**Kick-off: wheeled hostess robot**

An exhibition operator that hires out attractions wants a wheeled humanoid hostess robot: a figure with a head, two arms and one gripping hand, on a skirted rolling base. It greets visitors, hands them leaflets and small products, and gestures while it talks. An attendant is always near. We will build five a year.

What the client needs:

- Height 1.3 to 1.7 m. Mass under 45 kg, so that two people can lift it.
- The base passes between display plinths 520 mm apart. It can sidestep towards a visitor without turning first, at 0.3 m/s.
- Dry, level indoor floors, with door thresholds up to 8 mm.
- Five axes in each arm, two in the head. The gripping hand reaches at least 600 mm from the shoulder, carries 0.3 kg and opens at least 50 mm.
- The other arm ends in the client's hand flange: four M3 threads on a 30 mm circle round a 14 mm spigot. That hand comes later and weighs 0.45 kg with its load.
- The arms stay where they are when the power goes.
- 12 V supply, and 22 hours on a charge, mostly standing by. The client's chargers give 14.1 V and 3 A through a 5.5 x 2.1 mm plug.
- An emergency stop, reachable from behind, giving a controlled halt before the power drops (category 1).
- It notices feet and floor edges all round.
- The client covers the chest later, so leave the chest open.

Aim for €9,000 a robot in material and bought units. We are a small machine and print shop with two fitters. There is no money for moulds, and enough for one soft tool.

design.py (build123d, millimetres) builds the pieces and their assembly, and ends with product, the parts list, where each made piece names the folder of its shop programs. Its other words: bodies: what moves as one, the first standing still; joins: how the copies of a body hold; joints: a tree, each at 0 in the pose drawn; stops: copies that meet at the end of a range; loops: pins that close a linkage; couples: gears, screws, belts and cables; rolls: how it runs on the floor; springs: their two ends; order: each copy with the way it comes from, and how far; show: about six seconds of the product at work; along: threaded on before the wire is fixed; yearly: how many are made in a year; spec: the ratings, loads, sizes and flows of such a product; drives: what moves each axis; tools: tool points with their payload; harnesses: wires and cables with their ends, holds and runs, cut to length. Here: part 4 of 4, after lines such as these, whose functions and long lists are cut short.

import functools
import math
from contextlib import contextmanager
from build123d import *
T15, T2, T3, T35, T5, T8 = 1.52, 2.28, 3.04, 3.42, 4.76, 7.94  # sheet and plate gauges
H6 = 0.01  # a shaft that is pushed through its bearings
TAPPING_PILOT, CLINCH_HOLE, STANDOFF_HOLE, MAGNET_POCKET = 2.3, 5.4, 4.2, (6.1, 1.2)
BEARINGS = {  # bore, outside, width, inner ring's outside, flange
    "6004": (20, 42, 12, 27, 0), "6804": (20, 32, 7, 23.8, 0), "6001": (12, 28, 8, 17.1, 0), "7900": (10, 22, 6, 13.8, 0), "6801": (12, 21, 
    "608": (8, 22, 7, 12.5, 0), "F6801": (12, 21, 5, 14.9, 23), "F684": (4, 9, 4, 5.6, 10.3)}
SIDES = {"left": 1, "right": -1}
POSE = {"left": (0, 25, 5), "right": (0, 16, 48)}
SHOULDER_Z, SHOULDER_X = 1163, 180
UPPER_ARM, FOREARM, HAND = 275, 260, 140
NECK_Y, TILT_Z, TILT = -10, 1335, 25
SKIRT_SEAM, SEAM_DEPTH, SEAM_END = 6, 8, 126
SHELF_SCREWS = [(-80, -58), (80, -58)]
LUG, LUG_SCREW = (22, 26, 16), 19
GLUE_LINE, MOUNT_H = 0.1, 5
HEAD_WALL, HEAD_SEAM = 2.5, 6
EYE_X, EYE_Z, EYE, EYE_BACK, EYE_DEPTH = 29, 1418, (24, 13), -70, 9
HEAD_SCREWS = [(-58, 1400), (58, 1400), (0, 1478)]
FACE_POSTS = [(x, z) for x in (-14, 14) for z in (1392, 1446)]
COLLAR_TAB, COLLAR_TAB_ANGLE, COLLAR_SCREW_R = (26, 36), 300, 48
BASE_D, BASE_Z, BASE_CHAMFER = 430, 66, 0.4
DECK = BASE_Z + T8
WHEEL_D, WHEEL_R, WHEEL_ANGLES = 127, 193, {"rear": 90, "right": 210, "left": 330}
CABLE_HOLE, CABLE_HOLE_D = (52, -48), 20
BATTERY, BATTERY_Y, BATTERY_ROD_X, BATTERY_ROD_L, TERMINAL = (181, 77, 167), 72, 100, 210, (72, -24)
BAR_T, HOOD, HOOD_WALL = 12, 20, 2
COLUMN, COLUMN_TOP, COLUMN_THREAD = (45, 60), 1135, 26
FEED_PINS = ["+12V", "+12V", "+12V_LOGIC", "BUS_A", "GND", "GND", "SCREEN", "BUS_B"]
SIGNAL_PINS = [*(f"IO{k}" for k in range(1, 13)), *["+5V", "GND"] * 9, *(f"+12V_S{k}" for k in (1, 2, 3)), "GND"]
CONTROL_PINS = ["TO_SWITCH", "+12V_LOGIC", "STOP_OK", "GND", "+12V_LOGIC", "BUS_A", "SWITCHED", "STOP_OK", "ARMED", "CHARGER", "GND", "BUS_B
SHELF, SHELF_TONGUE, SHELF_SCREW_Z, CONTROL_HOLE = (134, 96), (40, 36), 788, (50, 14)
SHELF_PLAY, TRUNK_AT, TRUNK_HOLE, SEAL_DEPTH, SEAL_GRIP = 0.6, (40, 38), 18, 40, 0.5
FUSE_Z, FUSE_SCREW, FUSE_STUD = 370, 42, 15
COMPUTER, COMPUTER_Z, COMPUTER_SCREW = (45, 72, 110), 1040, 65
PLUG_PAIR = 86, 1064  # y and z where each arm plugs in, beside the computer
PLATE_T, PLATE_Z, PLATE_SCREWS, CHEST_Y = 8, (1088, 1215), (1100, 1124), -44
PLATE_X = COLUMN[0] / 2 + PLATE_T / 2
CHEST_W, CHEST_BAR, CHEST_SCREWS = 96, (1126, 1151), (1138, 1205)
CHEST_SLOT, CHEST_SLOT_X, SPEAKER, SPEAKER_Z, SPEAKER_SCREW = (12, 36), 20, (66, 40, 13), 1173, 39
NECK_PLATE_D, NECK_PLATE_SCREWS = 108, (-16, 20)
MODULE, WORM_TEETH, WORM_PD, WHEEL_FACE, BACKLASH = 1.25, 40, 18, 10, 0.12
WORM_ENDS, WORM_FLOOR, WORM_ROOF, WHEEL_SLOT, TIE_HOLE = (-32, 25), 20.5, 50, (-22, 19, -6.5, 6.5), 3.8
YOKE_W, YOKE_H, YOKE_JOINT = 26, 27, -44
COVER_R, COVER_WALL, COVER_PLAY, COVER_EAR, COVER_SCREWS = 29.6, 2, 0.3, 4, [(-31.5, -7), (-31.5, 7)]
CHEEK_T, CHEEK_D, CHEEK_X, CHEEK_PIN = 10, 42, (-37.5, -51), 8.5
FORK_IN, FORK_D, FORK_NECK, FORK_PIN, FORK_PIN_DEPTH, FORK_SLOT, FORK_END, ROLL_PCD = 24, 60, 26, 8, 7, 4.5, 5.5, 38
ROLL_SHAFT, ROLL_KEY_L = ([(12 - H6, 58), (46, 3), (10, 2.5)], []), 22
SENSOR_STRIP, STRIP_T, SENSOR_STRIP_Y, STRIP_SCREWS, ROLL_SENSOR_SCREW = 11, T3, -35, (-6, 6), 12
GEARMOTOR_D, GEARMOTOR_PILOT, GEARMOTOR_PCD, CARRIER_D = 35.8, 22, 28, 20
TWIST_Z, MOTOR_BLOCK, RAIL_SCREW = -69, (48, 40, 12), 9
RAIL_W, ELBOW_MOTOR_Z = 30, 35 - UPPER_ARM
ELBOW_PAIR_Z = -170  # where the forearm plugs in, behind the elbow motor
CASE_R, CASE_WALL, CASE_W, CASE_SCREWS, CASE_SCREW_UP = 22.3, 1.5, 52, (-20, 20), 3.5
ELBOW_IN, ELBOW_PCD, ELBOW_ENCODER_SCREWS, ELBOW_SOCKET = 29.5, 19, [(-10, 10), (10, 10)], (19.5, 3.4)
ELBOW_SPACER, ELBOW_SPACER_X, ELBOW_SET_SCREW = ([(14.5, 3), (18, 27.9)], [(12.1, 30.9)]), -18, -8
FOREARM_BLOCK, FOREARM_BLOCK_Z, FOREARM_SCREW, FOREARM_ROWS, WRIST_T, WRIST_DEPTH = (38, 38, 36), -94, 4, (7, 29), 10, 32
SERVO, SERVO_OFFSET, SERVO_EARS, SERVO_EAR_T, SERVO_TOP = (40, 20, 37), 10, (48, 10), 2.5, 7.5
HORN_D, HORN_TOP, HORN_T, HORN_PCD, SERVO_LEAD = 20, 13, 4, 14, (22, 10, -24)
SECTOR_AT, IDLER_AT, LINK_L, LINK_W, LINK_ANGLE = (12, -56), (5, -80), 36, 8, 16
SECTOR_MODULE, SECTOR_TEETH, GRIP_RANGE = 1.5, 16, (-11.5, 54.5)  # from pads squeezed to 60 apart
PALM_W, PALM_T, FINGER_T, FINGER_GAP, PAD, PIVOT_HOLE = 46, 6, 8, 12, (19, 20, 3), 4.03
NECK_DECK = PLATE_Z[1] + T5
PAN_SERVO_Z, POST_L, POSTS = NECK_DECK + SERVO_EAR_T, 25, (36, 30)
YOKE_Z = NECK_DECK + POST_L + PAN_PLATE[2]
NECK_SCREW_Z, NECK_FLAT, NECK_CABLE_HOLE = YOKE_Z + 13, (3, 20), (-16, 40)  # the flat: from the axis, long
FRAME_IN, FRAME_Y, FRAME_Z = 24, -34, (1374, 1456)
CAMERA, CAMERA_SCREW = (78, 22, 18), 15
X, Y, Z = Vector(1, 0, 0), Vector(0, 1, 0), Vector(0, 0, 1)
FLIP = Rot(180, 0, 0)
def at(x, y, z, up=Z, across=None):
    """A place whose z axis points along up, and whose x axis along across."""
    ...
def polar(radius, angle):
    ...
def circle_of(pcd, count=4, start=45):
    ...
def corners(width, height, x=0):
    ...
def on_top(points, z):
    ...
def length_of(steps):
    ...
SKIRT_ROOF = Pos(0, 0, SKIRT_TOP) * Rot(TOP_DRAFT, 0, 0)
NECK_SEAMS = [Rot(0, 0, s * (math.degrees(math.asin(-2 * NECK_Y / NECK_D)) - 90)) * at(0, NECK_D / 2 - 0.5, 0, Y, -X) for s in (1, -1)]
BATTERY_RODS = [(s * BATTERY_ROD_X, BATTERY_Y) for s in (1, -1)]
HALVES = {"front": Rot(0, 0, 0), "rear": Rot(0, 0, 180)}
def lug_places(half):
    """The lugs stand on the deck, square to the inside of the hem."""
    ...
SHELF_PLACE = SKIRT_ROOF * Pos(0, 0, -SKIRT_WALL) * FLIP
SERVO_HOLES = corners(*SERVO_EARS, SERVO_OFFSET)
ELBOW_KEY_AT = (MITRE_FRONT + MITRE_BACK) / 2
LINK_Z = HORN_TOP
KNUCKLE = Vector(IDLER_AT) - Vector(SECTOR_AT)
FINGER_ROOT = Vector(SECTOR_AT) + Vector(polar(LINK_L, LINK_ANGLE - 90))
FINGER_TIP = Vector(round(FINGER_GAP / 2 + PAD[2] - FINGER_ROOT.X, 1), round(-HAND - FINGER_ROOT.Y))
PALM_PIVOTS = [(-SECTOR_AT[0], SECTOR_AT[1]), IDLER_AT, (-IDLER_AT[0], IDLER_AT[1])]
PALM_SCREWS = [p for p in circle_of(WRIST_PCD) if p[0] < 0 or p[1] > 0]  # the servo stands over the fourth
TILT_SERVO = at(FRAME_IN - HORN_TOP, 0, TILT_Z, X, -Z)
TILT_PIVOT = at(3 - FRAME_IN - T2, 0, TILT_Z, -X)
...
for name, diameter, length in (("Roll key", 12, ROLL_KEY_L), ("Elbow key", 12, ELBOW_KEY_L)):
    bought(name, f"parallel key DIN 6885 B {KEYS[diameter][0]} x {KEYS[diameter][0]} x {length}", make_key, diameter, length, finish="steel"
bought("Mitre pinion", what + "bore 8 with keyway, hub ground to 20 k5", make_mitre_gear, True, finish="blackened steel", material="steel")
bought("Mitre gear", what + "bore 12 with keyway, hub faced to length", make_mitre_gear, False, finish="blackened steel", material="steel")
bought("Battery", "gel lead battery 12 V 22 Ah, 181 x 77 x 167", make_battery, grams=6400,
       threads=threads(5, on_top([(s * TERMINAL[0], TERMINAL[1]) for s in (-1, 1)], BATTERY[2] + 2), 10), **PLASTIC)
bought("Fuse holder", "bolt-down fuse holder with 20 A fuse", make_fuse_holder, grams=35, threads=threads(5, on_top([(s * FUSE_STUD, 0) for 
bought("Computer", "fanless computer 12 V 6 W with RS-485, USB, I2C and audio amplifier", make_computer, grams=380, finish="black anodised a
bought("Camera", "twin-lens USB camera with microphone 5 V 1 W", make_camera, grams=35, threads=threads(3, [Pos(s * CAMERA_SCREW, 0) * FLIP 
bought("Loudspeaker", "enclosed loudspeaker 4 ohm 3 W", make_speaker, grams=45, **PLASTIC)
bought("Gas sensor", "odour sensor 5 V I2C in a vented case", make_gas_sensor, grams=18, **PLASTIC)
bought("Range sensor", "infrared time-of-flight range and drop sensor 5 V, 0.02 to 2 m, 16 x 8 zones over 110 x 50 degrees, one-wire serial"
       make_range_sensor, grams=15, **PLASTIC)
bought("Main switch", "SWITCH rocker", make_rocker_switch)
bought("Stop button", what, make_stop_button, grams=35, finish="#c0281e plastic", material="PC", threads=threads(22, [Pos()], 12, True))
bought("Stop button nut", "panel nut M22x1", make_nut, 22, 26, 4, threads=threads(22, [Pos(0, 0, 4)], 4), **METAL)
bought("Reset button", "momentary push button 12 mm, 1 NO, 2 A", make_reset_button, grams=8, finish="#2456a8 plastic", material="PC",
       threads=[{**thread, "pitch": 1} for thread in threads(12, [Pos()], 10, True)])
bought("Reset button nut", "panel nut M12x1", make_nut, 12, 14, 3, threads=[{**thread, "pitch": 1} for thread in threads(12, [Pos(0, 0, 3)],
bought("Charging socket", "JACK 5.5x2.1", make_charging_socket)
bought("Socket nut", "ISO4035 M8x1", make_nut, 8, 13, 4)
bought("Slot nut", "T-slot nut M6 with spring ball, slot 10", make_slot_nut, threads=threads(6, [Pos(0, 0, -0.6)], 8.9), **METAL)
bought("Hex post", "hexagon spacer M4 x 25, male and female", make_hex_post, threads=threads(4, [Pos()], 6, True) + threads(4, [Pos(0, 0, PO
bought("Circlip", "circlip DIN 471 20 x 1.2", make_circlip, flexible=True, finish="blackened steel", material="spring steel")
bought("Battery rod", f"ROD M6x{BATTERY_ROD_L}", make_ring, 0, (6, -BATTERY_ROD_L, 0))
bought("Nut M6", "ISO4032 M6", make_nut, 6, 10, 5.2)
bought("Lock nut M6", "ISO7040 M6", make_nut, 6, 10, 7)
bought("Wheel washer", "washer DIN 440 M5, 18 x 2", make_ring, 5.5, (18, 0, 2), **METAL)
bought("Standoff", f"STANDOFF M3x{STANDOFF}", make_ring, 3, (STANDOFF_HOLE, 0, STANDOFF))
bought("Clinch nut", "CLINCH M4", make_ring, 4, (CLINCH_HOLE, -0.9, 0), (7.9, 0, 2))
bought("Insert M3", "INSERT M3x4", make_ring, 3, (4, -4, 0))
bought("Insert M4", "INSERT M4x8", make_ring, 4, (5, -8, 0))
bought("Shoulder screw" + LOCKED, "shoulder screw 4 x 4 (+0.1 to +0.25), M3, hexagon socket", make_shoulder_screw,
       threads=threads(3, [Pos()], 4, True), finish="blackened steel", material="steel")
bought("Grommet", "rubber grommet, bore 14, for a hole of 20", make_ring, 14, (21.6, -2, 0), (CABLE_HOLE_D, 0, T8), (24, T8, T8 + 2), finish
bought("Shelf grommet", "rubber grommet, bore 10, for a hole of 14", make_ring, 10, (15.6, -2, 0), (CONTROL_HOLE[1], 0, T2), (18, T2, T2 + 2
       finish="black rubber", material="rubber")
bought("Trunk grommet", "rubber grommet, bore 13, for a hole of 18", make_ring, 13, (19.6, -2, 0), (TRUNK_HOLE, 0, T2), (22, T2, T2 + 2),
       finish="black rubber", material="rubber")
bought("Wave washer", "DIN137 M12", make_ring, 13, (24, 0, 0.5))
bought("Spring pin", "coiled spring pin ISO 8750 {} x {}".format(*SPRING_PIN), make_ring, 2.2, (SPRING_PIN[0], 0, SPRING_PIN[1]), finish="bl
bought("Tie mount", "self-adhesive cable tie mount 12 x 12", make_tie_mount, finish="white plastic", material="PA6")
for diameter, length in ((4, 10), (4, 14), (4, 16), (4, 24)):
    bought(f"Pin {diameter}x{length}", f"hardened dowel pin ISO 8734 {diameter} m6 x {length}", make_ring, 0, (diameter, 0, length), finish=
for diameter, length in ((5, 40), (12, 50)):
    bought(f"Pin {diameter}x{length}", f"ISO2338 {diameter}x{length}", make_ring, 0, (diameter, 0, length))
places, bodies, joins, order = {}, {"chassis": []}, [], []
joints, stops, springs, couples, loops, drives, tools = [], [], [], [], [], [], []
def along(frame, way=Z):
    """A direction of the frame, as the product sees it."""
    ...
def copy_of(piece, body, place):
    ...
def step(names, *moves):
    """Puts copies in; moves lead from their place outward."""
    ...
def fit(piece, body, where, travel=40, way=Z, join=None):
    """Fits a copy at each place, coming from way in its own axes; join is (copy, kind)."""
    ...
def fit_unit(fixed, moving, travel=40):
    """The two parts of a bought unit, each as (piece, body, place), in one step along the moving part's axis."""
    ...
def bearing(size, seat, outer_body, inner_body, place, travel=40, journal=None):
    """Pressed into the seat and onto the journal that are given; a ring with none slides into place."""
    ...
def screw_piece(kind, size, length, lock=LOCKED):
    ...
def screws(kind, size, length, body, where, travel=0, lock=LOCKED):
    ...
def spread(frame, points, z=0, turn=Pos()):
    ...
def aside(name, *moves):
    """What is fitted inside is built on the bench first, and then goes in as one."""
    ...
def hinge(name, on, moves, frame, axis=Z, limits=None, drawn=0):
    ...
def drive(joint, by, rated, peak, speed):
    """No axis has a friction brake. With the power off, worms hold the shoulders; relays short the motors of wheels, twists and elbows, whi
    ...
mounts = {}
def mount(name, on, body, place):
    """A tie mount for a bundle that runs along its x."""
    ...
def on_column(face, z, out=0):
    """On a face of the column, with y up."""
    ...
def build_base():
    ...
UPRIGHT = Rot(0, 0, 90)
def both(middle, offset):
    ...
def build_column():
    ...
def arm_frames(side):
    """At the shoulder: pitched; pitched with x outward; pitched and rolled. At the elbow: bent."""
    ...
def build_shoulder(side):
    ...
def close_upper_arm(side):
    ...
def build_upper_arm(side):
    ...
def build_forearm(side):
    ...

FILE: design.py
def build_arm(side):
    s, n = SIDES[side], list(SIDES).index(side) + 1
    shoulder, outward, upper, elbow = arm_frames(side)
    yoke, fork, bent = f"{side} yoke", f"{side} fork", f"{side} elbow fork"
    roll_axis, elbow_axis = upper * at(0, 0, 0, -Y, X), elbow * at(0, 0, 0, X, -Y)
    case = upper * Pos(0, 0, -UPPER_ARM)
    hinge(f"{side} shoulder roll", yoke, fork, shoulder, Y * -s, (0, 90), POSE[side][1])  # at 0 the hanging forearm meets the hip, so with the forearm down the controller keeps 5 or more
    with aside(f"{side} worm wheel", along(shoulder) * -70):  # packed with grease, which also keeps the key in its place
        wheel = fit("Worm wheel", fork, roll_axis)
        fit("Roll key", fork, roll_axis)
        fit("Wheel cover", yoke, outward * at(0, 0, 0, -Y, X), -60, Y)
    screws("Button", 3, 10, yoke, spread(outward, COVER_SCREWS, -YOKE_H / 2 - COVER_EAR, FLIP))
    fit("Roll spacer", fork, [roll_axis * turn * Pos(0, 0, YOKE_W / 2 + BEARINGS["6001"][2]) for turn in (Pos(), FLIP)], 20)
    with aside(f"{side} arm", along(upper) * -80):
        driver = build_upper_arm(side)
        with aside(f"{side} mitre gear", along(upper) * -40):  # a short mandrel holds gear and spacer until the shaft pushes it out
            gear = fit("Mitre gear", bent, elbow_axis)
            fit("Elbow key", bent, elbow_axis * Pos(0, 0, ELBOW_KEY_AT))
        step([copy_of("Elbow spacer", bent, case * at(ELBOW_SPACER_X, 0, 0, X, Y))], along(upper) * -40)
        fit("Elbow gear case", f"{side} upper arm", case, -60)  # packed with grease
        screws("Button", 3, 6, f"{side} upper arm", [upper * at(x, CASE_R, ELBOW_MOTOR_Z - MOTOR_BLOCK[2] + CASE_SCREW_UP, Y) for x in CASE_SCREWS], lock=PATCHED)
        with aside(f"{side} forearm", along(elbow) * -50):
            build_forearm(side)
        axle = fit("Elbow shaft", bent, elbow_axis * Pos(0, 0, ELBOW_IN + T5), 80, join=(f"Elbow encoder rotor-{n}", "press"))
        screws("Button", 3, 8, bent, spread(elbow_axis, circle_of(ELBOW_PCD), ELBOW_IN + T5 + 3))
        screws("Set", 4, 4, bent, case * at(ELBOW_SET_SCREW, 10 - H6, 0, Y), 25)
    shaft = fit("Roll shaft", fork, roll_axis * Pos(0, 0, FORK_IN + T5), 80)
    screws("Button", 3, 8, fork, spread(roll_axis, circle_of(ROLL_PCD, 6, 0), FORK_IN + T5 + 3))
    fit("Encoder magnet", fork, roll_axis * Pos(0, 0, FORK_IN + T5 + length_of(ROLL_SHAFT[0][1:]) - MAGNET_POCKET[1]), 10, join=(shaft, "glue"))
    fit("Sensor bracket", yoke, shoulder * at(0, 0, WORM_ROOF + STRIP_T, -Z, X), 70, Y)
    screws("Button", 3, 8, yoke, [shoulder * Pos(x, 0, WORM_ROOF + STRIP_T) for x in STRIP_SCREWS])
    sensor = shoulder * at(0, SENSOR_STRIP_Y - STRIP_T, 0, -Y, X)
    fit("Roll encoder", yoke, sensor)
    screws("Button", 3, 6, yoke, [sensor * Pos(0, y, 3) for y in both(0, ROLL_SENSOR_SCREW)], lock=PATCHED)
    if side == "left":
        build_gripper()
    mount(f"{side} roof", f"Worm housing-{n}", yoke, shoulder * at(s * -22, 0, WORM_ROOF, Z, Y))
    mount(f"{side} yoke", f"Yoke cheek-{3 * n - 2}", yoke, shoulder * at(s * YOKE_JOINT, YOKE_W / 2 + CHEEK_T, 0, Y, X))
    close_upper_arm(side)
    couples.append({"follows": f"{side} worm", "drive": f"{side} shoulder roll", "ratio": WORM_TEETH, "between": [f"Worm-{n}", wheel]})
    couples.append({"follows": f"{side} elbow pinion", "drive": f"{side} elbow", "ratio": 1, "between": [driver, gear]})


# ---- Gripper: only the left one is fitted at this stage
PALM = arm_frames("left")[3] * at(0, 0, -FOREARM, -Y, X)
GRIPPER_SERVO = PALM * Pos(*SECTOR_AT) * UPRIGHT


def build_gripper():
    body, pivot_z = "left forearm", LINK_Z - 0.2
    with aside("gripper", along(PALM, Y) * -40):
        palm = fit("Gripper palm", body, PALM)
        fit("Insert M3", body, spread(PALM, PALM_PIVOTS, pivot_z), 15, join=(palm, "press"))  # melted in
        for s, name, piece in ((1, "outer", "Drive sector"), (-1, "inner", "Driven sector")):
            sector_body, link, finger = f"{name} sector", f"{name} link", f"{name} finger"
            sector_at, idler_at = (PALM * Pos(s * x, y) * Rot(0, 0, s * LINK_ANGLE - 90) for x, y in (SECTOR_AT, IDLER_AT))
            knuckles = spread(PALM, [(s * p.X, p.Y) for p in (FINGER_ROOT, FINGER_ROOT + KNUCKLE)], pivot_z)
            if s > 0:
                servo = fit_unit(("Servo", body, GRIPPER_SERVO), ("Servo horn", sector_body, sector_at), -40)
                screws("Tapping", 2.9, 9.5, body, spread(GRIPPER_SERVO, SERVO_HOLES, -SERVO_EAR_T, FLIP), 40)
            fit(piece, sector_body, sector_at * Pos(0, 0, LINK_Z), 20)
            if s > 0:
                screws("Button", 3, 8, sector_body, spread(sector_at, circle_of(HORN_PCD), LINK_Z + T35))
            fit("Gripper link", link, idler_at * Pos(0, 0, LINK_Z), 20)
            fit("Shoulder screw" + LOCKED, body, spread(PALM, [p for p in PALM_PIVOTS if p[0] * s > 0], pivot_z), 20)
            root = knuckles[0] * Pos(0, 0, -FINGER_T / 2) * Rot(0, 90 - 90 * s, 0)
            with aside(finger, along(PALM) * -50):
                tip = fit("Finger", finger, root)
                fit("Insert M3", finger, knuckles, 15, join=(tip, "press"))  # melted in
                fit("Finger pad", finger, root * at(FINGER_TIP.X, FINGER_TIP.Y + PAD[0] / 2 + 1, 0, -X, Y), 10, join=(tip, "glue"))
            fit("Shoulder screw" + LOCKED, finger, knuckles, 20)
            hinge("gripper" if s > 0 else sector_body, body, sector_body, sector_at * Pos(0, 0, LINK_Z), Z, GRIP_RANGE if s > 0 else None)
            hinge(link, body, link, idler_at * Pos(0, 0, LINK_Z))
            hinge(finger, sector_body, finger, knuckles[0])
            loops.append({"between": [link, finger], "at": knuckles[1].position, "axis": along(PALM)})
    for x, z in PALM_SCREWS:
        step([copy_of(screw_piece("Cap", 3, 12), body, PALM * at(x, -PALM_T, z, -Y))], along(PALM, Y) * -14, along(PALM) * 4 * z)
    couples.append({"follows": "inner sector", "drive": "gripper", "ratio": -1, "between": ["Driven sector-1", "Drive sector-1"]})
    drive("gripper", servo, 0.8, 2.4, 65)
    tools.append({"on": "Finger-1", "at": (PALM * Pos(FINGER_GAP / 2, 8 - HAND, pivot_z - FINGER_T / 2)).position, "payload_kg": 0.3})
    tools.append({"on": "Wrist block-2", "at": (arm_frames("right")[3] * Pos(0, 0, -FOREARM)).position, "payload_kg": 0.45})  # with the gripper that is still to come


# ---- Chest, neck and head
NECK = Pos(0, NECK_Y, 0)
PAN_SERVO = NECK * Pos(0, 0, PAN_SERVO_Z) * UPRIGHT


def build_chest():
    front, speaker = at(0, CHEST_Y, 0, -Y, X), at(0, CHEST_Y, SPEAKER_Z, Y, X)
    with aside("chest plate", Y * -60):
        fit("Chest plate", "chassis", front)
        fit("Loudspeaker", "chassis", speaker)
        screws("Button", 3, 6, "chassis", [speaker * Pos(x, 0, 2) for x in both(0, SPEAKER_SCREW)], 20, PATCHED)
    screws("Cap", 4, 12, "chassis", [front * Pos(x, CHEST_SCREWS[1], T5) for x in both(0, PLATE_X)])
    fit("Chest bar", "chassis", front * Pos(0, 0, T5))
    screws("Cap", 4, 20, "chassis", [front * Pos(x, CHEST_SCREWS[0], T5 + T8) for x in both(0, PLATE_X)])
    fit("Neck plate", "chassis", NECK * Pos(0, 0, PLATE_Z[1]))
    screws("Cap", 4, 12, "chassis", [Pos(x, y, NECK_DECK) for x in both(0, PLATE_X) for y in NECK_PLATE_SCREWS])


def build_neck():
    pan = fit_unit(("Servo", "chassis", PAN_SERVO), ("Servo horn", "neck", PAN_SERVO))
    screws("Button", 3, 8, "chassis", spread(PAN_SERVO, SERVO_HOLES), 25, PATCHED)
    spindle = fit("Neck spindle", "neck", NECK * Pos(0, 0, PAN_SERVO_Z + HORN_TOP))
    screws("Button", 3, 6, "neck", spread(PAN_SERVO, circle_of(HORN_PCD), HORN_TOP + 3), 50)
    fit("Hex post", "chassis", spread(NECK, corners(*POSTS), NECK_DECK), 70)
    with aside("pan bearing", Z * 50):
        plate = fit("Pan bearing plate", "chassis", NECK * Pos(0, 0, NECK_DECK + POST_L))
        joins.append([bearing("608", plate, "chassis", "neck", NECK * Pos(0, 0, YOKE_Z - 7))[1], spindle, "press"])
    screws("Cap", 4, 16, "chassis", spread(NECK, corners(*POSTS), YOKE_Z), 45, PATCHED)
    with aside("neck yoke", Z * 40):
        yoke = fit("Neck yoke", "neck", NECK)
        fit("Insert M3", "neck", NECK * TILT_PIVOT, 15, join=(yoke, "press"))  # melted in
        tilt = [copy_of("Servo", "neck", NECK * TILT_SERVO), copy_of("Servo horn", "head", NECK * TILT_SERVO)]
        step(tilt, Y * 40)
        screws("Tapping", 2.9, 9.5, "neck", spread(NECK * TILT_SERVO, SERVO_HOLES, -SERVO_EAR_T, FLIP), 45)
    screws("Button", 3, 14, "neck", NECK * at(8, 0, NECK_SCREW_Z, X), lock=PATCHED)
    frame = fit("Head frame", "head", FRAME_PLACE, 60, Y)
    mount("head", frame, "head", at(0, FRAME_Y + T2, FRAME_Z[0] + 6, Y, Z))
    screws("Button", 3, 6, "head", spread(NECK * TILT_SERVO, circle_of(HORN_PCD), HORN_TOP + T2))
    bearing("F684", frame, "head", "neck", NECK * TILT_PIVOT * Pos(0, 0, 4) * FLIP, -20)
    fit("Shoulder screw" + LOCKED, "neck", NECK * TILT_PIVOT, 20)
    hinge("neck pan", "chassis", "neck", NECK * Pos(0, 0, YOKE_Z), Z, (-60, 60))
    hinge("neck tilt", "neck", "head", NECK * Pos(0, 0, TILT_Z), X, (-TILT, TILT))
    drive("neck pan", pan, 1, 2.4, 60)
    drive("neck tilt", tilt, 1, 2.4, 60)


def build_head():
    cover = fit("Neck cover", "chassis", NECK, 280)
    fit("Neck seam strip", "chassis", [NECK * bed for bed in NECK_SEAMS], 20, join=(cover, "glue"))
    for x, y in circle_of(2 * COLLAR_SCREW_R, 3, 90):  # the front two come up behind the chest bar
        moves = (Z * -110, Y * -60) if y < 0 else (Z * -23,)
        step([copy_of(screw_piece("Tapping", 2.9, 13), "chassis", NECK * Pos(x, y, PLATE_Z[1]) * FLIP)], *moves)
    fit("Camera", "head", at(0, FRAME_Y, EYE_Z, -Y, X))
    screws("Button", 3, 8, "head", [at(x, FRAME_Y + T2, EYE_Z, Y) for x in both(0, CAMERA_SCREW)], 50, PATCHED)
    with aside("face", Y * -120):
        mask = fit("Face mask", "head", Pos())
        fit("Eye", "head", [at(x, EYE_BACK, EYE_Z, -Y, X) for x in both(0, EYE_X)], -90, join=(mask, "glue"))
        fit("Head seam strip", "head", at(0, HEAD_SEAM / 2, 0, -Y, X), -20, join=(mask, "glue"))
    screws("Tapping", 2.9, 9.5, "head", [at(x, FRAME_Y + T2, z, Y) for x, z in FACE_POSTS], 50)
    fit("Rear head shell", "head", Pos(), 100, Y)
    screws("Tapping", 2.9, 9.5, "head", [at(x, HEAD_WALL - HEAD_SEAM / 2, z, Y) for x, z in HEAD_SCREWS], 100)


def build_mounts():
    for face, spots in ((X, {"base": (-16, 198), "left low": (16, 555), "left middle": (16, 660), "left hip": (16, 765)}),
                        (-X, {"right hip": (-16, 750), "feed high": (-16, 545), "feed low": (-16, 402), "left feed": (16, 592)}),
                        (-Y, {"foot": (12.5, 145)}),
                        (Y, {"battery": (12.5, 480), "controls low": (-12.5, 850), "controls high": (-12.5, 935), "left chest": (-12.5, 1127), "right chest": (12.5, 1127)})):
        for name, (across, z) in spots.items():
            mount(name, "Column-1", "chassis", on_column(face, z) * Pos(across, 0) * UPRIGHT)
    for z, up, spots in ((DECK, Z, {"deck front": (-35, -62, X), "deck side": (110, -12, X + Y), "deck rear": (102, 122, Y - X)}),
                         (BASE_Z, -Z, {"under": (10, CABLE_HOLE[1], X), "under front": (-25, -100, Y), "under rear": (-20, 72, Y),
                                       "under left": (84, -32, X * 2 + Y), "under right": (-120, 0, X)})):
        for name, (x, y, way) in spots.items():
            mount(name, "Base plate-1", "chassis", at(x, y, z, up, way))
    mount("switch", "Rear shelf-1", "chassis", HALVES["rear"] * SHELF_PLACE * Pos(72, 42, T2) * Rot(0, 0, -30))
    for side, s in SIDES.items():
        for name, y, z in (("top", 50, 1085), ("plugs", PLUG_PAIR[0], PLUG_PAIR[1]), ("back", PLUG_PAIR[0], 1000)):
            mount(f"{side} {name}", "Computer-1", "chassis", at(s * COMPUTER[0] / 2, y, z, X * s, Z))


# ---- Battery and skirt
BATTERY_TOP = DECK + T15 + BATTERY[2]


def build_battery():
    fit("Battery tray", "chassis", Pos(0, BATTERY_Y, DECK), 80)
    fit("Battery rod", "chassis", on_top(BATTERY_RODS, BASE_Z - 9 + BATTERY_ROD_L), 70)
    fit("Lock nut M6", "chassis", spread(Pos(), BATTERY_RODS, BASE_Z, FLIP))
    fit("Nut M6", "chassis", on_top(BATTERY_RODS, DECK + T15), 200)
    step([copy_of("Battery", "chassis", Pos(0, BATTERY_Y, DECK + T15))], Z * 60, Y * 250)
    screws("Cap", 5, 10, "chassis", [Pos(x, BATTERY_Y + TERMINAL[1], BATTERY_TOP + 3) for x in both(0, TERMINAL[0])]
           + [on_column(Y, z, 15) for z in both(FUSE_Z, FUSE_STUD)], lock="")
    fit("Battery bar", "chassis", Pos(0, BATTERY_Y, BATTERY_TOP))
    fit("Lock nut M6", "chassis", on_top(BATTERY_RODS, BATTERY_TOP + BAR_T))


def build_skirt():
    for half, moves in (("front", (Y * -8, Z * 56, Y * -300)), ("rear", (Y * 300,))):
        turn, lugs = HALVES[half], lug_places(half)
        with aside(f"{half} skirt", *moves):
            shell = fit(f"Skirt {half}", "chassis", turn)
            for place in lugs:
                lug = fit("Skirt lug", "chassis", place, -30, X, join=(shell, "glue"))
                fit("Insert M4", "chassis", place * Pos(-LUG_SCREW, 0) * FLIP, join=(lug, "press"))  # melted in
            if half == "rear":
                for side in HALVES.values():
                    fit("Skirt seam strip", "chassis", side * at(0, SKIRT_SEAM / 2, 0, -Y, X), -20 * along(side, X).X, join=(shell, "glue"))
        screws("Cap", 4, 16, "chassis", [place * Pos(-LUG_SCREW, 0, -T8) * FLIP for place in lugs], 40, PATCHED)
        screws("Button", 4, 10, "chassis", spread(turn * SKIRT_ROOF, SHELF_SCREWS), lock=PATCHED)


build_base()
build_column()
for side in SIDES:
    build_shoulder(side)
build_chest()
build_neck()
build_mounts()
build_battery()
build_head()
build_skirt()


# 12 V battery, 20 A fuse -> power board. 3 A fuse, main switch, cut-off under 10.8 V -> logic rail: computer and each board's 5 V (1 A).
# Logic rail -> stop button -> latch, which only the reset button sets -> precharge and the motor relay's coil.
# Stop category 1: a capacitor holds that coil for 0.5 s more, in which the wheels ramp down from 0.3 m/s. They never
# start or brake harder than 0.8 m/s2; a wheel lifts at about 1.2 with both loaded arms forward.
# The power board's controller reports battery, charger, stop and motor rail on the bus. It closes the motor relay only
# after the precharge and with no charger plugged in (14.1 V, limited to 3 A: 13.8 V behind the diode), and finds a welded contact.
# Motor relay -> three motor rails, 10 A each: five bridges and three servo outlets on each driver board.
# Each servo (1.2 A at stall) has a resettable fuse, and reports position, current and heat; the gripper holds at a set 0.4 A, 0.8 N m.
# Each bridge reports its current and limits it at its motor's peak: 3.55 A for 30 W (rated 2.5 A), 1.55 A for 12 W (1 A), 0.83 A for 6 W (0.5 A);
# the shoulder roll's at 3.03 A, which is 17 N m.
# Without the motor rail, two relays on each driver board short the motors of bridges 1-4.
# Base board: bridges 1-3 wheels, lines 1-6 their encoders, 7-12 range sensors.
# Arm boards: bridges and lines 1-5 pitch, roll, twist, elbow, forearm; lines 10-12 servos: the gripper (left), pan and tilt (right).
# Each arm has a harness of its own behind two plugs: loose fine-stranded wires, which bear 3400 degrees of twist a metre and get 2000 in the pitch shaft.
# Each forearm has one too, with the elbow's loop, behind a plug pair under the upper sleeve. The sleeves go on over the laid wires.
# Computer: RS-485 to all boards; camera, loudspeaker and gas sensor on leads of their own.

harnesses = []


def point(frame, x, y, z):
    return (frame * Pos(x, y, z)).position


def led(frame, *points):
    return [point(frame, *p) for p in points]


def place_of(copy):
    piece, n = copy.rsplit("-", 1)
    return places[piece][int(n) - 1]


def plug(piece, n=1, which=0):
    kind, mouth = sockets[piece][which]
    mouth = places[piece][n - 1] * mouth
    return {"on": f"{piece}-{n}", "by": kind, "at": mouth.position, "out": along(mouth), "row": along(mouth, X), "keyed": "by the length of its branch"}


def terminal(copy, kind, where, out, row=X, **more):
    frame = place_of(copy)
    return {"on": copy, "by": kind, "at": point(frame, *where), "out": along(frame, out), "row": along(frame, row), **more}


def header(board, ref):
    return {"board": board, "ref": ref, "fitted_in_place": True, "keyed": "by a label and a coloured sleeve"}


def tied(name, bundle):
    frame = place_of(mounts[name])
    return {"tie": mounts[name], "at": point(frame, 0, 0, MOUNT_H + bundle / 2), "along": along(frame, X)}


def tied_to_motor(copy, frame, z, bundle, angle):
    return {"tie": copy, "at": point(frame, *polar((GEARMOTOR_D + bundle) / 2, angle), z), "along": along(frame)}


def motor_wires(k, end, amps):
    return [[f"M{k}A", f"motors.{k}", f"{end}.1", "red", amps], [f"M{k}B", f"motors.{k + 5}", f"{end}.2", "brown", amps]]


def sensor_wires(k, end, inputs, first=1):
    pins = [(11 + 2 * k, "red"), (12 + 2 * k, "black"), *zip(inputs, ("green", "blue"))]
    return [[SIGNAL_PINS[pin - 1], f"signals.{pin}", f"{end}.{first + n}", colour, 0.03] for n, (pin, colour) in enumerate(pins)]


def servo_wires(k, end):
    pins = ((24 + 2 * k, "brown", 1.2), (30 + k, "red", 1.2), (9 + k, "orange", 0.01))
    return [[SIGNAL_PINS[pin - 1], f"signals.{pin}", f"{end}.{n}", colour, amps] for n, (pin, colour, amps) in enumerate(pins, 1)]


def harness(name, after, ends, holds, runs, wires=(), cables=()):
    harnesses.append({"name": name, "after": after, "ends": ends, "holds": holds, "runs": runs, "wires": wires, "cables": cables})


def jacketed(kind, diameter, wires):
    """Wires between the same two ends, as the cores of one thin-walled cable, whose kind gives their section."""
    start, end = (pin.split(".")[0] for pin in wires[0][1:3])
    return {"kind": kind, "d": diameter, "from": start, "to": end,
            "cores": [[net, a.split(".")[1], b.split(".")[1], colour, amps] for net, a, b, colour, amps in wires]}


def braided(*via):
    return {"via": via, "cover": "braid"}


def wire_supply():
    post = lambda s: terminal("Battery-1", "ring M5", (s * TERMINAL[0], TERMINAL[1], BATTERY[2] + 2), X * -s, Z)
    stud = lambda s: terminal("Fuse holder-1", "ring M5", (s * FUSE_STUD, 0, 14), X * s, Z)
    harness("Battery lead", "Battery-1", {"plus": post(1), "fuse": stud(-1)}, {}, [["plus", 130, (20, 50, 275), "fuse"]],
            [["VBAT", "plus.1", "fuse.1", "AWG12 red silicone", 20]])
    harness("Supply", "Battery-1", {"minus": post(-1), "fuse": stud(1), "board": header("Power board-1", "J1")}, {"column": tied("battery", 8)},
            [["minus", 260, (-28, 48, 280), (-24, 44, 400), "column"], ["fuse", 88, "column", 92, "board"]],
            [["VBAT", "fuse.1", "board.2", "AWG12 red silicone", 20], ["GND", "minus.1", "board.1", "AWG12 black silicone", 20]])
    cores = {"+12V": ("red", 4.5), "GND": ("black", 4.6), "SCREEN": ("grey", 0.01), "+12V_LOGIC": ("orange", 0.3), "BUS_A": ("white", 0.05), "BUS_B": ("blue", 0.05)}
    for k, (name, holds, run) in enumerate((
            ("Base feed", {"high": tied("feed high", 8), "low": tied("feed low", 8)}, ["power", 142, (-76, 26, 630), (-52, 12, 595), "high", 146, "low", 148, (-78, -22, 330), "driver"]),
            ("Left feed", {"column": tied("left feed", 8)}, ["power", 150, (-80, 20, 660), "column", 145, (-74, -22, 522), "driver"]),
            ("Right feed", {}, ["power", 135, (88, 0, 665), "driver"])), 1):
        wires = [[{"+12V": f"+12V_{k}>+12V", "SCREEN": "GND>SCREEN"}.get(net, net), f"power.{pin}", f"driver.{pin}", *cores[net]] for pin, net in enumerate(FEED_PINS, 1)]
        harness(name, mounts["right back"], {"power": header("Power board-1", f"J{k + 1}"), "driver": header(f"Driver board-{k}", "J1")}, holds, [run],
                cables=[jacketed("5x0.5 cable", 5.6, wires[:3] + wires[4:6]), jacketed("3x0.14 screened twisted pair with drain", 3.2, wires[3:4] + wires[6:])])
    ends = {"board": header("Power board-1", "J5"), "computer": plug("Computer"),
            "switch": terminal("Main switch-1", "spade 4.8", (0, 0, -17.1), -Z, pitch=7),
            "stop": terminal("Stop button-1", "ferrule", (0, 0, -30), -Z, pitch=8),
            "reset": terminal("Reset button-1", "solder", (0, 0, -18), -Z, pitch=4),
            "charger": terminal("Charging socket-1", "solder", (0, 0, -13), -Z, pitch=4)}
    far = ("switch.1", "stop.1", "reset.1", "charger.2", "computer.1", "computer.3", "switch.2", "stop.2", "reset.2", "charger.1", "computer.2", "computer.4")
    colours = {"GND": "black", "BUS_A": "white", "BUS_B": "blue", "STOP_OK": "yellow", "ARMED": "green", "SWITCHED": "brown", "+12V_LOGIC": "orange"}
    wires = [[net, f"board.{pin}", to, colours.get(net, "red"), 3 if "charger" in to else 1] for pin, (net, to) in enumerate(zip(CONTROL_PINS, far), 1)]
    kinds = {"switch": ("2x0.34 cable", 3.6), "stop": ("2x0.25 cable", 3.2), "reset": ("2x0.25 cable", 3.2), "charger": ("2x0.5 cable", 4),
             "computer": ("4x0.25 twisted pair cable", 4.2)}
    harness("Controls", mounts["right back"], ends, {"shelf": tied("switch", 3.6), "low": tied("controls low", 9), "high": tied("controls high", 4.2)},
            [["board", 100, (-25, 56, 790), "shelf", 95, (-104, 14, 774), "switch"], ["board", 98, (0, CONTROL_HOLE[0], 812), "low", 87, "high", 58, "computer"],
             ["low", 39, "stop"], ["low", 75, (4, 48, 890), "charger"], ["low", 85, (16, 48, 896), "reset"]],
            cables=[jacketed(*kind, [wire for wire in wires if wire[2].startswith(end)]) for end, kind in kinds.items()])


def wire_base():
    ends = {"motors": header("Driver board-1", "J2"), "signals": header("Driver board-1", "J3"),
            **{side: plug("Wheel motor", k) for k, side in enumerate(WHEEL_ANGLES, 1)}, **{f"range{k}": plug("Range sensor", k) for k in range(1, 7)}}
    holds = {name: tied(name, bundle) for name, bundle in (("base", 13.6), ("foot", 13.6), *((name, 8 if name == "under" else 6.5) for name in mounts if name.startswith(("deck", "under"))))}
    cables = [jacketed("2x0.34 cable", 4, motor_wires(k, side, 2.5)) for k, side in enumerate(WHEEL_ANGLES, 1)]
    cables += [jacketed("4x0.08 cable", 3.2, sensor_wires(k, side, (2 * k - 1, 2 * k), 3)) for k, side in enumerate(WHEEL_ANGLES, 1)]
    harness("Base", mounts["right back"], ends, holds,
            [["motors", 150, (78, -30, 270), "base"], ["signals", 90, (66, -30, 240), "base", 70, (28, -36, 165), "foot"],
             ["foot", 145, (35, -52, 124), (98, -72, 148), "left"], ["foot", 100, "deck front", 135, (-70, -62, 110), (-108, -60, 146), "right"],
             ["foot", 140, (60, -32, 92), "deck side", 150, (124, 72, 82), "deck rear", 145, (32, 134, 146), "rear"],
             ["foot", 150, (*CABLE_HOLE, DECK + 10), (*CABLE_HOLE, BASE_Z - 4), "under", 72, "under front", 95, "range5"], ["under front", 140, (10, -128, 58), "range6"],
             ["under", 150, (-25, -20, 58), "under rear", 115, "range3"], ["under rear", 150, "range2"], ["under", 145, "under right", 60, "range4"],
             ["foot", 150, *led(Pos(*CABLE_HOLE), (4, 0, DECK + 10), (4, 0, BASE_Z - 4)), "under left", 105, "range1"]],
            cables=cables + [jacketed("3x0.08 cable", 3, sensor_wires(k + 3, f"range{k}", [k + 6])) for k in range(1, 7)])


def through_plug(end, groups):
    """Parts each group of wires at a plug pair: the groups before it, and the single wires behind it."""
    before, behind = [], []
    for group in groups:
        before.append([])
        for net, start, finish, colour, amps in group:
            pin = f"{end}.{len(behind) + 1}"
            before[-1].append([net, start, pin, colour, amps])
            behind.append([net, pin, finish, f"AWG{24 if amps > 1.5 else 26 if amps > 0.5 else 28} {colour} flex PTFE", amps])
    return before, behind


def wire_arm(side):
    s, n = SIDES[side], list(SIDES).index(side) + 1
    shoulder, _, upper, elbow = arm_frames(side)
    board, angle, laid, last = f"Driver board-{n + 1}", 90 + 38, mounts[f"{side} yoke"], mounts["right back"]
    trunk, arm, forearm = (f"{side.title()} {part}" for part in ("trunk", "arm", "forearm"))
    power = through_plug("power", [motor_wires(2, "roll", 2.5), *(motor_wires(k, end, 1) for k, end in enumerate(("twist", "elbow", "forearm"), 3))])
    sense = through_plug("sense", [*(sensor_wires(k, end + " angle", [k]) for k, end in enumerate(("roll", "twist", "elbow"), 2)),
                                   sensor_wires(5, "forearm", [5], 3), *[servo_wires(1, "gripper")] * (side == "left")])

    def pair(other, out):
        return {end: {"on": mounts[f"{side} plugs"], "by": kind, "at": (s * (COMPUTER[0] / 2 + MOUNT_H + 5), PLUG_PAIR[0] + y, PLUG_PAIR[1]), "out": out, "row": Y,
                      "mates": f"{other}.{end}", "after": last, "fitted_in_place": out.Z > 0} for end, kind, y in (("power", "Micro-Fit 2x4", -9), ("sense", "DF11 2x8", 10))}

    ends = {"motors": header(board, "J2"), "signals": header(board, "J3"), "pitch": plug("Pitch motor" + HANDS[side]), "pitch angle": plug("Pitch encoder", n), **pair(arm, -Z)}
    holds = {"hip": tied(f"{side} hip", 9), "back": tied(f"{side} back", 9), "top": tied(f"{side} top", 2.4 if s > 0 else 5.5)}
    runs = [{"via": ["hip", 262, (s * TRUNK_AT[0], TRUNK_AT[1], 808), (s * TRUNK_AT[0], TRUNK_AT[1], 820), (s * 42, 76, 900), "back"], "cover": "black spiral" if s > 0 else "white spiral"}, ["back", 65, (s * 42, 84, 1035), "pitch"],
            ["back", 59, "power"], ["back", 65, "sense"], ["back", 100, (s * 28, 64, 1040), "top", 112, (s * 44, 46, 1150), (s * 58, 41, 1162), "pitch angle"]]
    cables = [jacketed("2x0.25 cable", 3.2, wires) for wires in (motor_wires(1, "pitch", 2.5), power[0][0])]
    cables += [jacketed("2x0.14 cable", 2.4, wires) for wires in power[0][1:]]
    cables += [jacketed("3x0.08 cable", 2.4, wires) for wires in (sensor_wires(1, "pitch angle", [1]), *sense[0][:4])]
    if side == "left":
        holds |= {"low": tied("left low", 7.5), "middle": tied("left middle", 7.5)}
        runs += [braided("motors", 115, (68, -22, 525), "low"), braided("signals", 145, (64, -20, 480), "low", 107, "middle", 107, "hip")]
        servos = sense[0][4:]
    else:
        ends |= {"pan": plug("Servo", 2), "tilt": plug("Servo", 3)}
        runs += [braided("motors", 150, (-76, -25, 680), "hip"), braided("signals", 105, (-62, -24, 712), "hip"),
                 ["top", 140, (-24, 46, 1150), (-14, 36, 1182), (-18, 20, 1196), "pan"],
                 ["top", 280, (-24, 50, 1160), point(NECK, *NECK_CABLE_HOLE, PLATE_Z[1]), point(NECK, -14, 38, 1262), point(NECK, -13, 30, 1300), "tilt"]]
        servos = [servo_wires(1, "pan"), servo_wires(2, "tilt")]
    harness(trunk, last, ends, holds, runs, cables=cables + [jacketed("3x0.2 robot cable", 2.8, wires) for wires in servos])

    def elbow_pair(other, out):
        return {"on": f"Arm motor-{2 * n}", "by": "DF11 2x4", "at": point(upper, *polar(GEARMOTOR_D / 2 + 4, angle), ELBOW_PAIR_Z), "out": along(upper, out),
                "row": along(upper, Vector(polar(1, angle + 90))), "mates": f"{other}.pair", "after": laid}

    ends = {**pair(trunk, Z), "roll": plug("Roll motor", n), "twist": plug("Arm motor", 2 * n - 1), "elbow": plug("Arm motor", 2 * n), "pair": elbow_pair(forearm, Z),
            "roll angle": plug("Roll encoder", n, n - 1), "twist angle": plug("Ring encoder", n), "elbow angle": plug("Elbow encoder", n)}
    holds = {"chest": {**tied(f"{side} chest", 5.5), "after": last}, "yoke": tied(f"{side} yoke", 5.5), "roof": tied(f"{side} roof", 2),
             "upper": tied_to_motor(f"Arm motor-{2 * n - 1}", upper, -105, 4.6, angle), "lower": tied_to_motor(f"Arm motor-{2 * n}", upper, -200, 2.6, angle + 24)}
    runs = [["power", 80, (s * 24, 62, 1104), "chest"], ["sense", 95, (s * 22, 70, 1108), "chest"],
            braided("chest", 200, (s * 9, 28, 1156), (s * 11, 6, SHOULDER_Z), (s * 30, 0, SHOULDER_Z), point(shoulder, s * -95, 0, 0), point(shoulder, s * -74, 18, 0), "yoke"),
            braided("yoke", 107, point(shoulder, s * -36, 30, 18), point(shoulder, s * -52, 14, 48), "roll"),
            braided("yoke", 90, point(shoulder, s * -22, 32, 32), "roof", 104, *led(shoulder, (s * -32, -32, 42), (s * -38, -40, 14)), "roll angle"),
            braided("yoke", 190, point(shoulder, s * -8, 46, 2), point(upper, 0, 42, -28), point(upper, -12, 28, -60), "upper"),
            ["upper", 134, *led(upper, (-10, 21, -121), (1, 25, -128), (12, 21, -116), (5, 29, -66)), "twist angle"], ["upper", 48, "twist"], ["upper", 62, "pair"], ["upper", 99, point(upper, -20, 9, -160), "lower"],
            ["lower", 84, *led(upper, (-16, 20, -216), (-3, 28, -222), (6, 24, -208)), "elbow"],
            ["lower", 100, *led(upper, (-18, 21, -224), (-17, 26, -246), (-20, 31, -266)), "elbow angle"]]
    above, below = [], []
    for net, start, finish, *size in power[1] + sense[1]:
        parted = finish.startswith(("forearm", "gripper"))
        pin = f"pair.{len(below) + 1}" if parted else finish
        above.append([net, start, pin, *size])
        below += [[net, pin, finish, *size]] * parted
    harness(arm, laid, ends, holds, runs, above)

    ends = {"pair": elbow_pair(arm, -Z), "forearm": plug("Forearm motor", n)}
    holds = {"elbow": {**tied_to_motor(f"Arm motor-{2 * n}", upper, -209, 3.4, angle), "after": laid}, "wrist": tied_to_motor(f"Forearm motor-{n}", elbow, -120, 3.4, angle)}
    runs = [["pair", 36, "elbow"], braided("elbow", 242, point(upper, -6, 36, -265), *led(elbow, (-4, 38, -20), (-8, 24, -60), (-9, 23, -92)), "wrist"), ["wrist", 40, "forearm"]]
    if side == "left":
        ends["gripper"] = {**plug("Servo"), "after": laid}
        holds["rail"] = {"tie": "Forearm rail-2", "at": point(elbow, 1.2 - FOREARM_BLOCK[0] / 2, 11.5, -205), "along": along(elbow)}
        runs += [["wrist", 89, point(elbow, -13, 16, -165), "rail", 120, point(elbow, 0, 0, 20 - FOREARM), point(PALM, 0, -12, -2), point(PALM, -9, -22, -14), "gripper"]]
    harness(forearm, f"Forearm sleeve ring-{2 * n}", ends, holds, runs, below)


def wire_computer():
    on_top_of_column = lambda x: {"by": "tape", "on": "Column-1", "at": (x, 15, COLUMN_TOP + 1.3), "along": Y}
    for which, (unit, after, cores, holds, run) in enumerate((
            ("Gas sensor", "Gas sensor-1", {"5V": "red", "GND": "black", "SDA": "blue", "SCL": "yellow"}, {"column": on_top_of_column(0)},
             ["unit", 68, (0, -32, 1140), "column", 60, "computer"]),
            ("Loudspeaker", mounts["right back"], {"SPK+": "red", "SPK-": "black"}, {}, ["unit", 135, (0, 10, 1148), (0, 55, 1135), "computer"]),
            ("Camera", "Camera-1", {"5V": "red", "D-": "white", "D+": "green", "GND": "black"}, {"head": tied("head", 2.5)},
             ["unit", 48, "head", 340, point(NECK, 0, 26, 1345), point(NECK, 6, 36, 1280), point(NECK, *NECK_CABLE_HOLE, PLATE_Z[1]) + X * 3, (0, 70, 1150), "computer"])), 1):
        wires = [[net, f"unit.{pin}", f"computer.{pin}", colour, 0.3] for pin, (net, colour) in enumerate(cores.items(), 1)]
        kind = ("4x0.08 screened robot cable with a twisted 90 ohm pair", 2.8) if unit == "Camera" else (f"{len(cores)}x0.08 robot cable", 2.4)
        harness(unit, after, {"unit": plug(unit), "computer": plug("Computer", 1, which)}, holds, [run], cables=[jacketed(*kind, wires)])


wire_supply()
wire_base()
for side in SIDES:
    wire_arm(side)
wire_computer()


def sidestep(distance):
    turn = round(math.degrees(distance / WHEEL_D))
    return {"roll": distance, "left wheel": -turn, "right wheel": -turn}

def placed(name):
    shape = shapes[name]()
    return [place * shape for place in places[name]]


if __name__ == "__main__":
    assembly = Compound(children=[
        *placed("Base plate"),  # Base plate
        *placed("Castor post"),  # Castor post
        *placed("Castor plunger"),  # Castor plunger
        *placed("Castor spring"),  # Castor spring
        *placed("Wheel bracket"),  # Wheel bracket
        *placed("Wheel hub"),  # Wheel hub
        *placed("Column"),  # Column
        *placed("Column gusset"),  # Column gusset
        *placed("Front panel"),  # Front panel
        *placed("Driver board"),  # Driver board
        *placed("Rear panel"),  # Rear panel
        *placed("Power board"),  # Power board
        *placed("Front shelf"),  # Front shelf
        *placed("Rear shelf"),  # Rear shelf
        *placed("Column seal"),  # Column seal
        *placed("Stop panel"),  # Stop panel
        *placed("Motor carrier"),  # Motor carrier
        *placed("Shoulder plate"),  # Shoulder plate
        *placed("Pitch housing"),  # Pitch housing
        *placed("Pitch spacer"),  # Pitch spacer
        *placed("Bearing housing"),  # Bearing housing
        *placed("Bearing spacer"),  # Bearing spacer
        *placed("Worm housing"),  # Worm housing
        *placed("Worm cap"),  # Worm cap
        *placed("Yoke cheek"),  # Yoke cheek
        *placed("Yoke neck"),  # Yoke neck
        *placed("Pitch pulley"),  # Pitch pulley
        *placed("Pitch shaft"),  # Pitch shaft
        *placed("Cable bush"),  # Cable bush
        *placed("Guard spacer"),  # Guard spacer
        *placed("Belt guard"),  # Belt guard
        *placed("Wheel cover"),  # Wheel cover
        *placed("Roll spacer"),  # Roll spacer
        *placed("Motor block"),  # Motor block
        *placed("Twist hub"),  # Twist hub
        *placed("Arm rail"),  # Arm rail
        *placed("Pinion housing"),  # Pinion housing
        *placed("Shoulder fork plate"),  # Shoulder fork plate
        *placed("Twist stop"),  # Twist stop
        *placed("Upper sleeve ring"),  # Upper sleeve ring
        *placed("Upper sleeve"),  # Upper sleeve
        *placed("Sleeve band"),  # Sleeve band
        *placed("Elbow spacer"),  # Elbow spacer
        *placed("Elbow gear case"),  # Elbow gear case
        *placed("Forearm block"),  # Forearm block
        *placed("Forearm spacer"),  # Forearm spacer
        *placed("Forearm spindle"),  # Forearm spindle
        *placed("Forearm rail"),  # Forearm rail
        *placed("Wrist block"),  # Wrist block
        *placed("Wrist spigot"),  # Wrist spigot
        *placed("Forearm sleeve ring"),  # Forearm sleeve ring
        *placed("Forearm sleeve"),  # Forearm sleeve
        *placed("Spindle spacer"),  # Spindle spacer
        *placed("Elbow bridge"),  # Elbow bridge
        *placed("Elbow fork plate"),  # Elbow fork plate
        *placed("Elbow shaft"),  # Elbow shaft
        *placed("Roll shaft"),  # Roll shaft
        *placed("Sensor bracket"),  # Sensor bracket
        *placed("Gripper palm"),  # Gripper palm
        *placed("Drive sector"),  # Drive sector
        *placed("Gripper link"),  # Gripper link
        *placed("Finger"),  # Finger
        *placed("Finger pad"),  # Finger pad
        *placed("Driven sector"),  # Driven sector
        *placed("Chest plate"),  # Chest plate
        *placed("Chest bar"),  # Chest bar
        *placed("Neck plate"),  # Neck plate
        *placed("Neck spindle"),  # Neck spindle
        *placed("Pan bearing plate"),  # Pan bearing plate
        *placed("Neck yoke"),  # Neck yoke
        *placed("Head frame"),  # Head frame
        *placed("Battery tray"),  # Battery tray
        *placed("Battery bar"),  # Battery bar
        *placed("Neck cover"),  # Neck cover
        *placed("Neck seam strip"),  # Neck seam strip
        *placed("Face mask"),  # Face mask
        *placed("Eye"),  # Eye
        *placed("Head seam strip"),  # Head seam strip
        *placed("Rear head shell"),  # Rear head shell
        *placed("Skirt front"),  # Skirt front
        *placed("Skirt lug"),  # Skirt lug
        *placed("Skirt rear"),  # Skirt rear
        *placed("Skirt seam strip"),  # Skirt seam strip
        *placed("Grommet"),  # Grommet
        *placed("Range sensor"),  # Range sensor
        *placed("Ball castor"),  # Ball castor
        *placed("Bearing 6804 outer ring"),  # Bearing 6804 outer ring
        *placed("Bearing 6804 inner ring"),  # Bearing 6804 inner ring
        *placed("Wheel motor"),  # Wheel motor
        *placed("Wheel motor shaft"),  # Wheel motor shaft
        *placed("Omni wheel"),  # Omni wheel
        *placed("Wheel washer"),  # Wheel washer
        *placed("Slot nut"),  # Slot nut
        *placed("Standoff"),  # Standoff
        *placed("Clinch nut"),  # Clinch nut
        *placed("Main switch"),  # Main switch
        *placed("Shelf grommet"),  # Shelf grommet
        *placed("Trunk grommet"),  # Trunk grommet
        *placed("Fuse holder"),  # Fuse holder
        *placed("Charging socket"),  # Charging socket
        *placed("Socket nut"),  # Socket nut
        *placed("Reset button"),  # Reset button
        *placed("Reset button nut"),  # Reset button nut
        *placed("Stop button"),  # Stop button
        *placed("Stop button nut"),  # Stop button nut
        *placed("Computer"),  # Computer
        *placed("Gas sensor"),  # Gas sensor
        *placed("Pitch motor"),  # Pitch motor
        *placed("Pitch motor shaft"),  # Pitch motor shaft
        *placed("Pitch motor, right hand"),  # Pitch motor, right hand
        *placed("Pitch motor shaft, right hand"),  # Pitch motor shaft, right hand
        *placed("Motor pulley"),  # Motor pulley
        *placed("Pin 12x50"),  # Pin 12x50
        *placed("Bearing 6004 outer ring"),  # Bearing 6004 outer ring
        *placed("Bearing 6004 inner ring"),  # Bearing 6004 inner ring
        *placed("Pitch encoder"),  # Pitch encoder
        *placed("Pitch encoder rotor"),  # Pitch encoder rotor
        *placed("Ring encoder"),  # Ring encoder
        *placed("Ring encoder rotor"),  # Ring encoder rotor
        *placed("Roll motor"),  # Roll motor
        *placed("Roll motor shaft"),  # Roll motor shaft
        *placed("Bearing 7900 outer ring"),  # Bearing 7900 outer ring
        *placed("Bearing 7900 inner ring"),  # Bearing 7900 inner ring
        *placed("Worm"),  # Worm
        *placed("Worm shim"),  # Worm shim
        *placed("Bearing 6001 outer ring"),  # Bearing 6001 outer ring
        *placed("Bearing 6001 inner ring"),  # Bearing 6001 inner ring
        *placed("Pin 5x40"),  # Pin 5x40
        *placed("Worm wheel"),  # Worm wheel
        *placed("Roll key"),  # Roll key
        *placed("Arm motor"),  # Arm motor
        *placed("Arm motor shaft"),  # Arm motor shaft
        *placed("Pin 4x14"),  # Pin 4x14
        *placed("Circlip"),  # Circlip
        *placed("Pin 4x10"),  # Pin 4x10
        *placed("Bearing F6801 outer ring"),  # Bearing F6801 outer ring
        *placed("Bearing F6801 inner ring"),  # Bearing F6801 inner ring
        *placed("Mitre pinion"),  # Mitre pinion
        *placed("Elbow encoder"),  # Elbow encoder
        *placed("Elbow encoder rotor"),  # Elbow encoder rotor
        *placed("Mitre gear"),  # Mitre gear
        *placed("Elbow key"),  # Elbow key
        *placed("Pin 4x16"),  # Pin 4x16
        *placed("Pin 4x24"),  # Pin 4x24
        *placed("Bearing 6801 outer ring"),  # Bearing 6801 outer ring
        *placed("Bearing 6801 inner ring"),  # Bearing 6801 inner ring
        *placed("Forearm motor"),  # Forearm motor
        *placed("Forearm motor shaft"),  # Forearm motor shaft
        *placed("Wave washer"),  # Wave washer
        *placed("Spring pin"),  # Spring pin
        *placed("Encoder magnet"),  # Encoder magnet
        *placed("Roll encoder"),  # Roll encoder
        *placed("Insert M3"),  # Insert M3
        *placed("Servo"),  # Servo
        *placed("Servo horn"),  # Servo horn
        *placed("Tie mount"),  # Tie mount
        *placed("Pitch belt"),  # Pitch belt
        *placed("Loudspeaker"),  # Loudspeaker
        *placed("Hex post"),  # Hex post
        *placed("Bearing 608 outer ring"),  # Bearing 608 outer ring
        *placed("Bearing 608 inner ring"),  # Bearing 608 inner ring
        *placed("Bearing F684 outer ring"),  # Bearing F684 outer ring
        *placed("Bearing F684 inner ring"),  # Bearing F684 inner ring
        *placed("Battery rod"),  # Battery rod
        *placed("Lock nut M6"),  # Lock nut M6
        *placed("Nut M6"),  # Nut M6
        *placed("Battery"),  # Battery
        *placed("Camera"),  # Camera
        *placed("Insert M4"),  # Insert M4
        *placed("Button screw M3x8, nylon locking patch"),  # Button screw M3x8, nylon locking patch
        *placed("Cap screw M6x20, thread lock"),  # Cap screw M6x20, thread lock
        *placed("Cap screw M5x50, thread lock"),  # Cap screw M5x50, thread lock
        *placed("Cap screw M4x10, thread lock"),  # Cap screw M4x10, thread lock
        *placed("Cap screw M5x12, thread lock"),  # Cap screw M5x12, thread lock
        *placed("Cap screw M12x30, thread lock"),  # Cap screw M12x30, thread lock
        *placed("Cap screw M6x12, thread lock"),  # Cap screw M6x12, thread lock
        *placed("Cap screw M6x16, thread lock"),  # Cap screw M6x16, thread lock
        *placed("Button screw M3x6, nylon locking patch"),  # Button screw M3x6, nylon locking patch
        *placed("Button screw M6x12, nylon locking patch"),  # Button screw M6x12, nylon locking patch
        *placed("Cap screw M5x35, thread lock"),  # Cap screw M5x35, thread lock
        *placed("Set screw M4x5, thread lock"),  # Set screw M4x5, thread lock
        *placed("Cap screw M4x30, thread lock"),  # Cap screw M4x30, thread lock
        *placed("Cap screw M4x40, thread lock"),  # Cap screw M4x40, thread lock
        *placed("Cap screw M4x55, thread lock"),  # Cap screw M4x55, thread lock
        *placed("Set screw M4x4, thread lock"),  # Set screw M4x4, thread lock
        *placed("Cap screw M3x65, thread lock"),  # Cap screw M3x65, thread lock
        *placed("Countersunk screw M4x20, thread lock"),  # Countersunk screw M4x20, thread lock
        *placed("Countersunk screw M5x20, thread lock"),  # Countersunk screw M5x20, thread lock
        *placed("Cap screw M5x6, thread lock"),  # Cap screw M5x6, thread lock
        *placed("Button screw M3x10, thread lock"),  # Button screw M3x10, thread lock
        *placed("Countersunk screw M4x12, thread lock"),  # Countersunk screw M4x12, thread lock
        *placed("Button screw M5x16, thread lock"),  # Button screw M5x16, thread lock
        *placed("Button screw M3x14, nylon locking patch"),  # Button screw M3x14, nylon locking patch
        *placed("Cap screw M3x40, thread lock"),  # Cap screw M3x40, thread lock
        *placed("Countersunk screw M3x8, thread lock"),  # Countersunk screw M3x8, thread lock
        *placed("Button screw M3x8, thread lock"),  # Button screw M3x8, thread lock
        *placed("Tapping screw 2.9x9.5"),  # Tapping screw 2.9x9.5
        *placed("Shoulder screw, thread lock"),  # Shoulder screw, thread lock
        *placed("Cap screw M3x12, thread lock"),  # Cap screw M3x12, thread lock
        *placed("Cap screw M4x12, thread lock"),  # Cap screw M4x12, thread lock
        *placed("Cap screw M4x20, thread lock"),  # Cap screw M4x20, thread lock
        *placed("Button screw M3x6, thread lock"),  # Button screw M3x6, thread lock
        *placed("Cap screw M4x16, nylon locking patch"),  # Cap screw M4x16, nylon locking patch
        *placed("Cap screw M5x10"),  # Cap screw M5x10
        *placed("Tapping screw 2.9x13"),  # Tapping screw 2.9x13
        *placed("Button screw M4x10, nylon locking patch"),  # Button screw M4x10, nylon locking patch
    ])

product = {
    "name": "Wheeled humanoid hostess robot",
    "yearly": 5,
    "pieces": {name: pieces[name] for name in places},
    "bodies": bodies,
    "joins": joins,
    "joints": joints,
    "stops": stops,
    "springs": springs,
    "couples": couples,
    "loops": loops,
    "drives": drives,
    "tools": tools,
    "rolls": {"along": [1, 0, 0], "wheels": [["rear wheel", "Omni wheel-1"]]},
    "harnesses": harnesses,
    "order": order,
    "show": [
        {"move": {**sidestep(250), "neck pan": 35, "left shoulder pitch": 45, "left shoulder roll": -12, "left elbow": 45, "left forearm twist": 80, "gripper": -9.7}, "seconds": 1.5},
        {"move": {"right shoulder pitch": 65, "right shoulder roll": 48, "right elbow": 45, "right arm twist": -45, "neck tilt": 12, "gripper": 45}, "seconds": 1.5},
        {"move": {"right arm twist": 20, "right forearm twist": 70, "left arm twist": 30, "neck pan": -30, "neck tilt": -10}, "seconds": 1.3},
        {"move": {entry["joint"]: 0 for entry in drives if "wheel" not in entry["joint"]} | sidestep(0), "seconds": 1.7}],
    "spec": {"grams": 40000, "size": [None, None, 1500], "volts": 12, "run_hours": 22},  # of the robot as drawn, with its wiring; the hours are mostly standing by
}
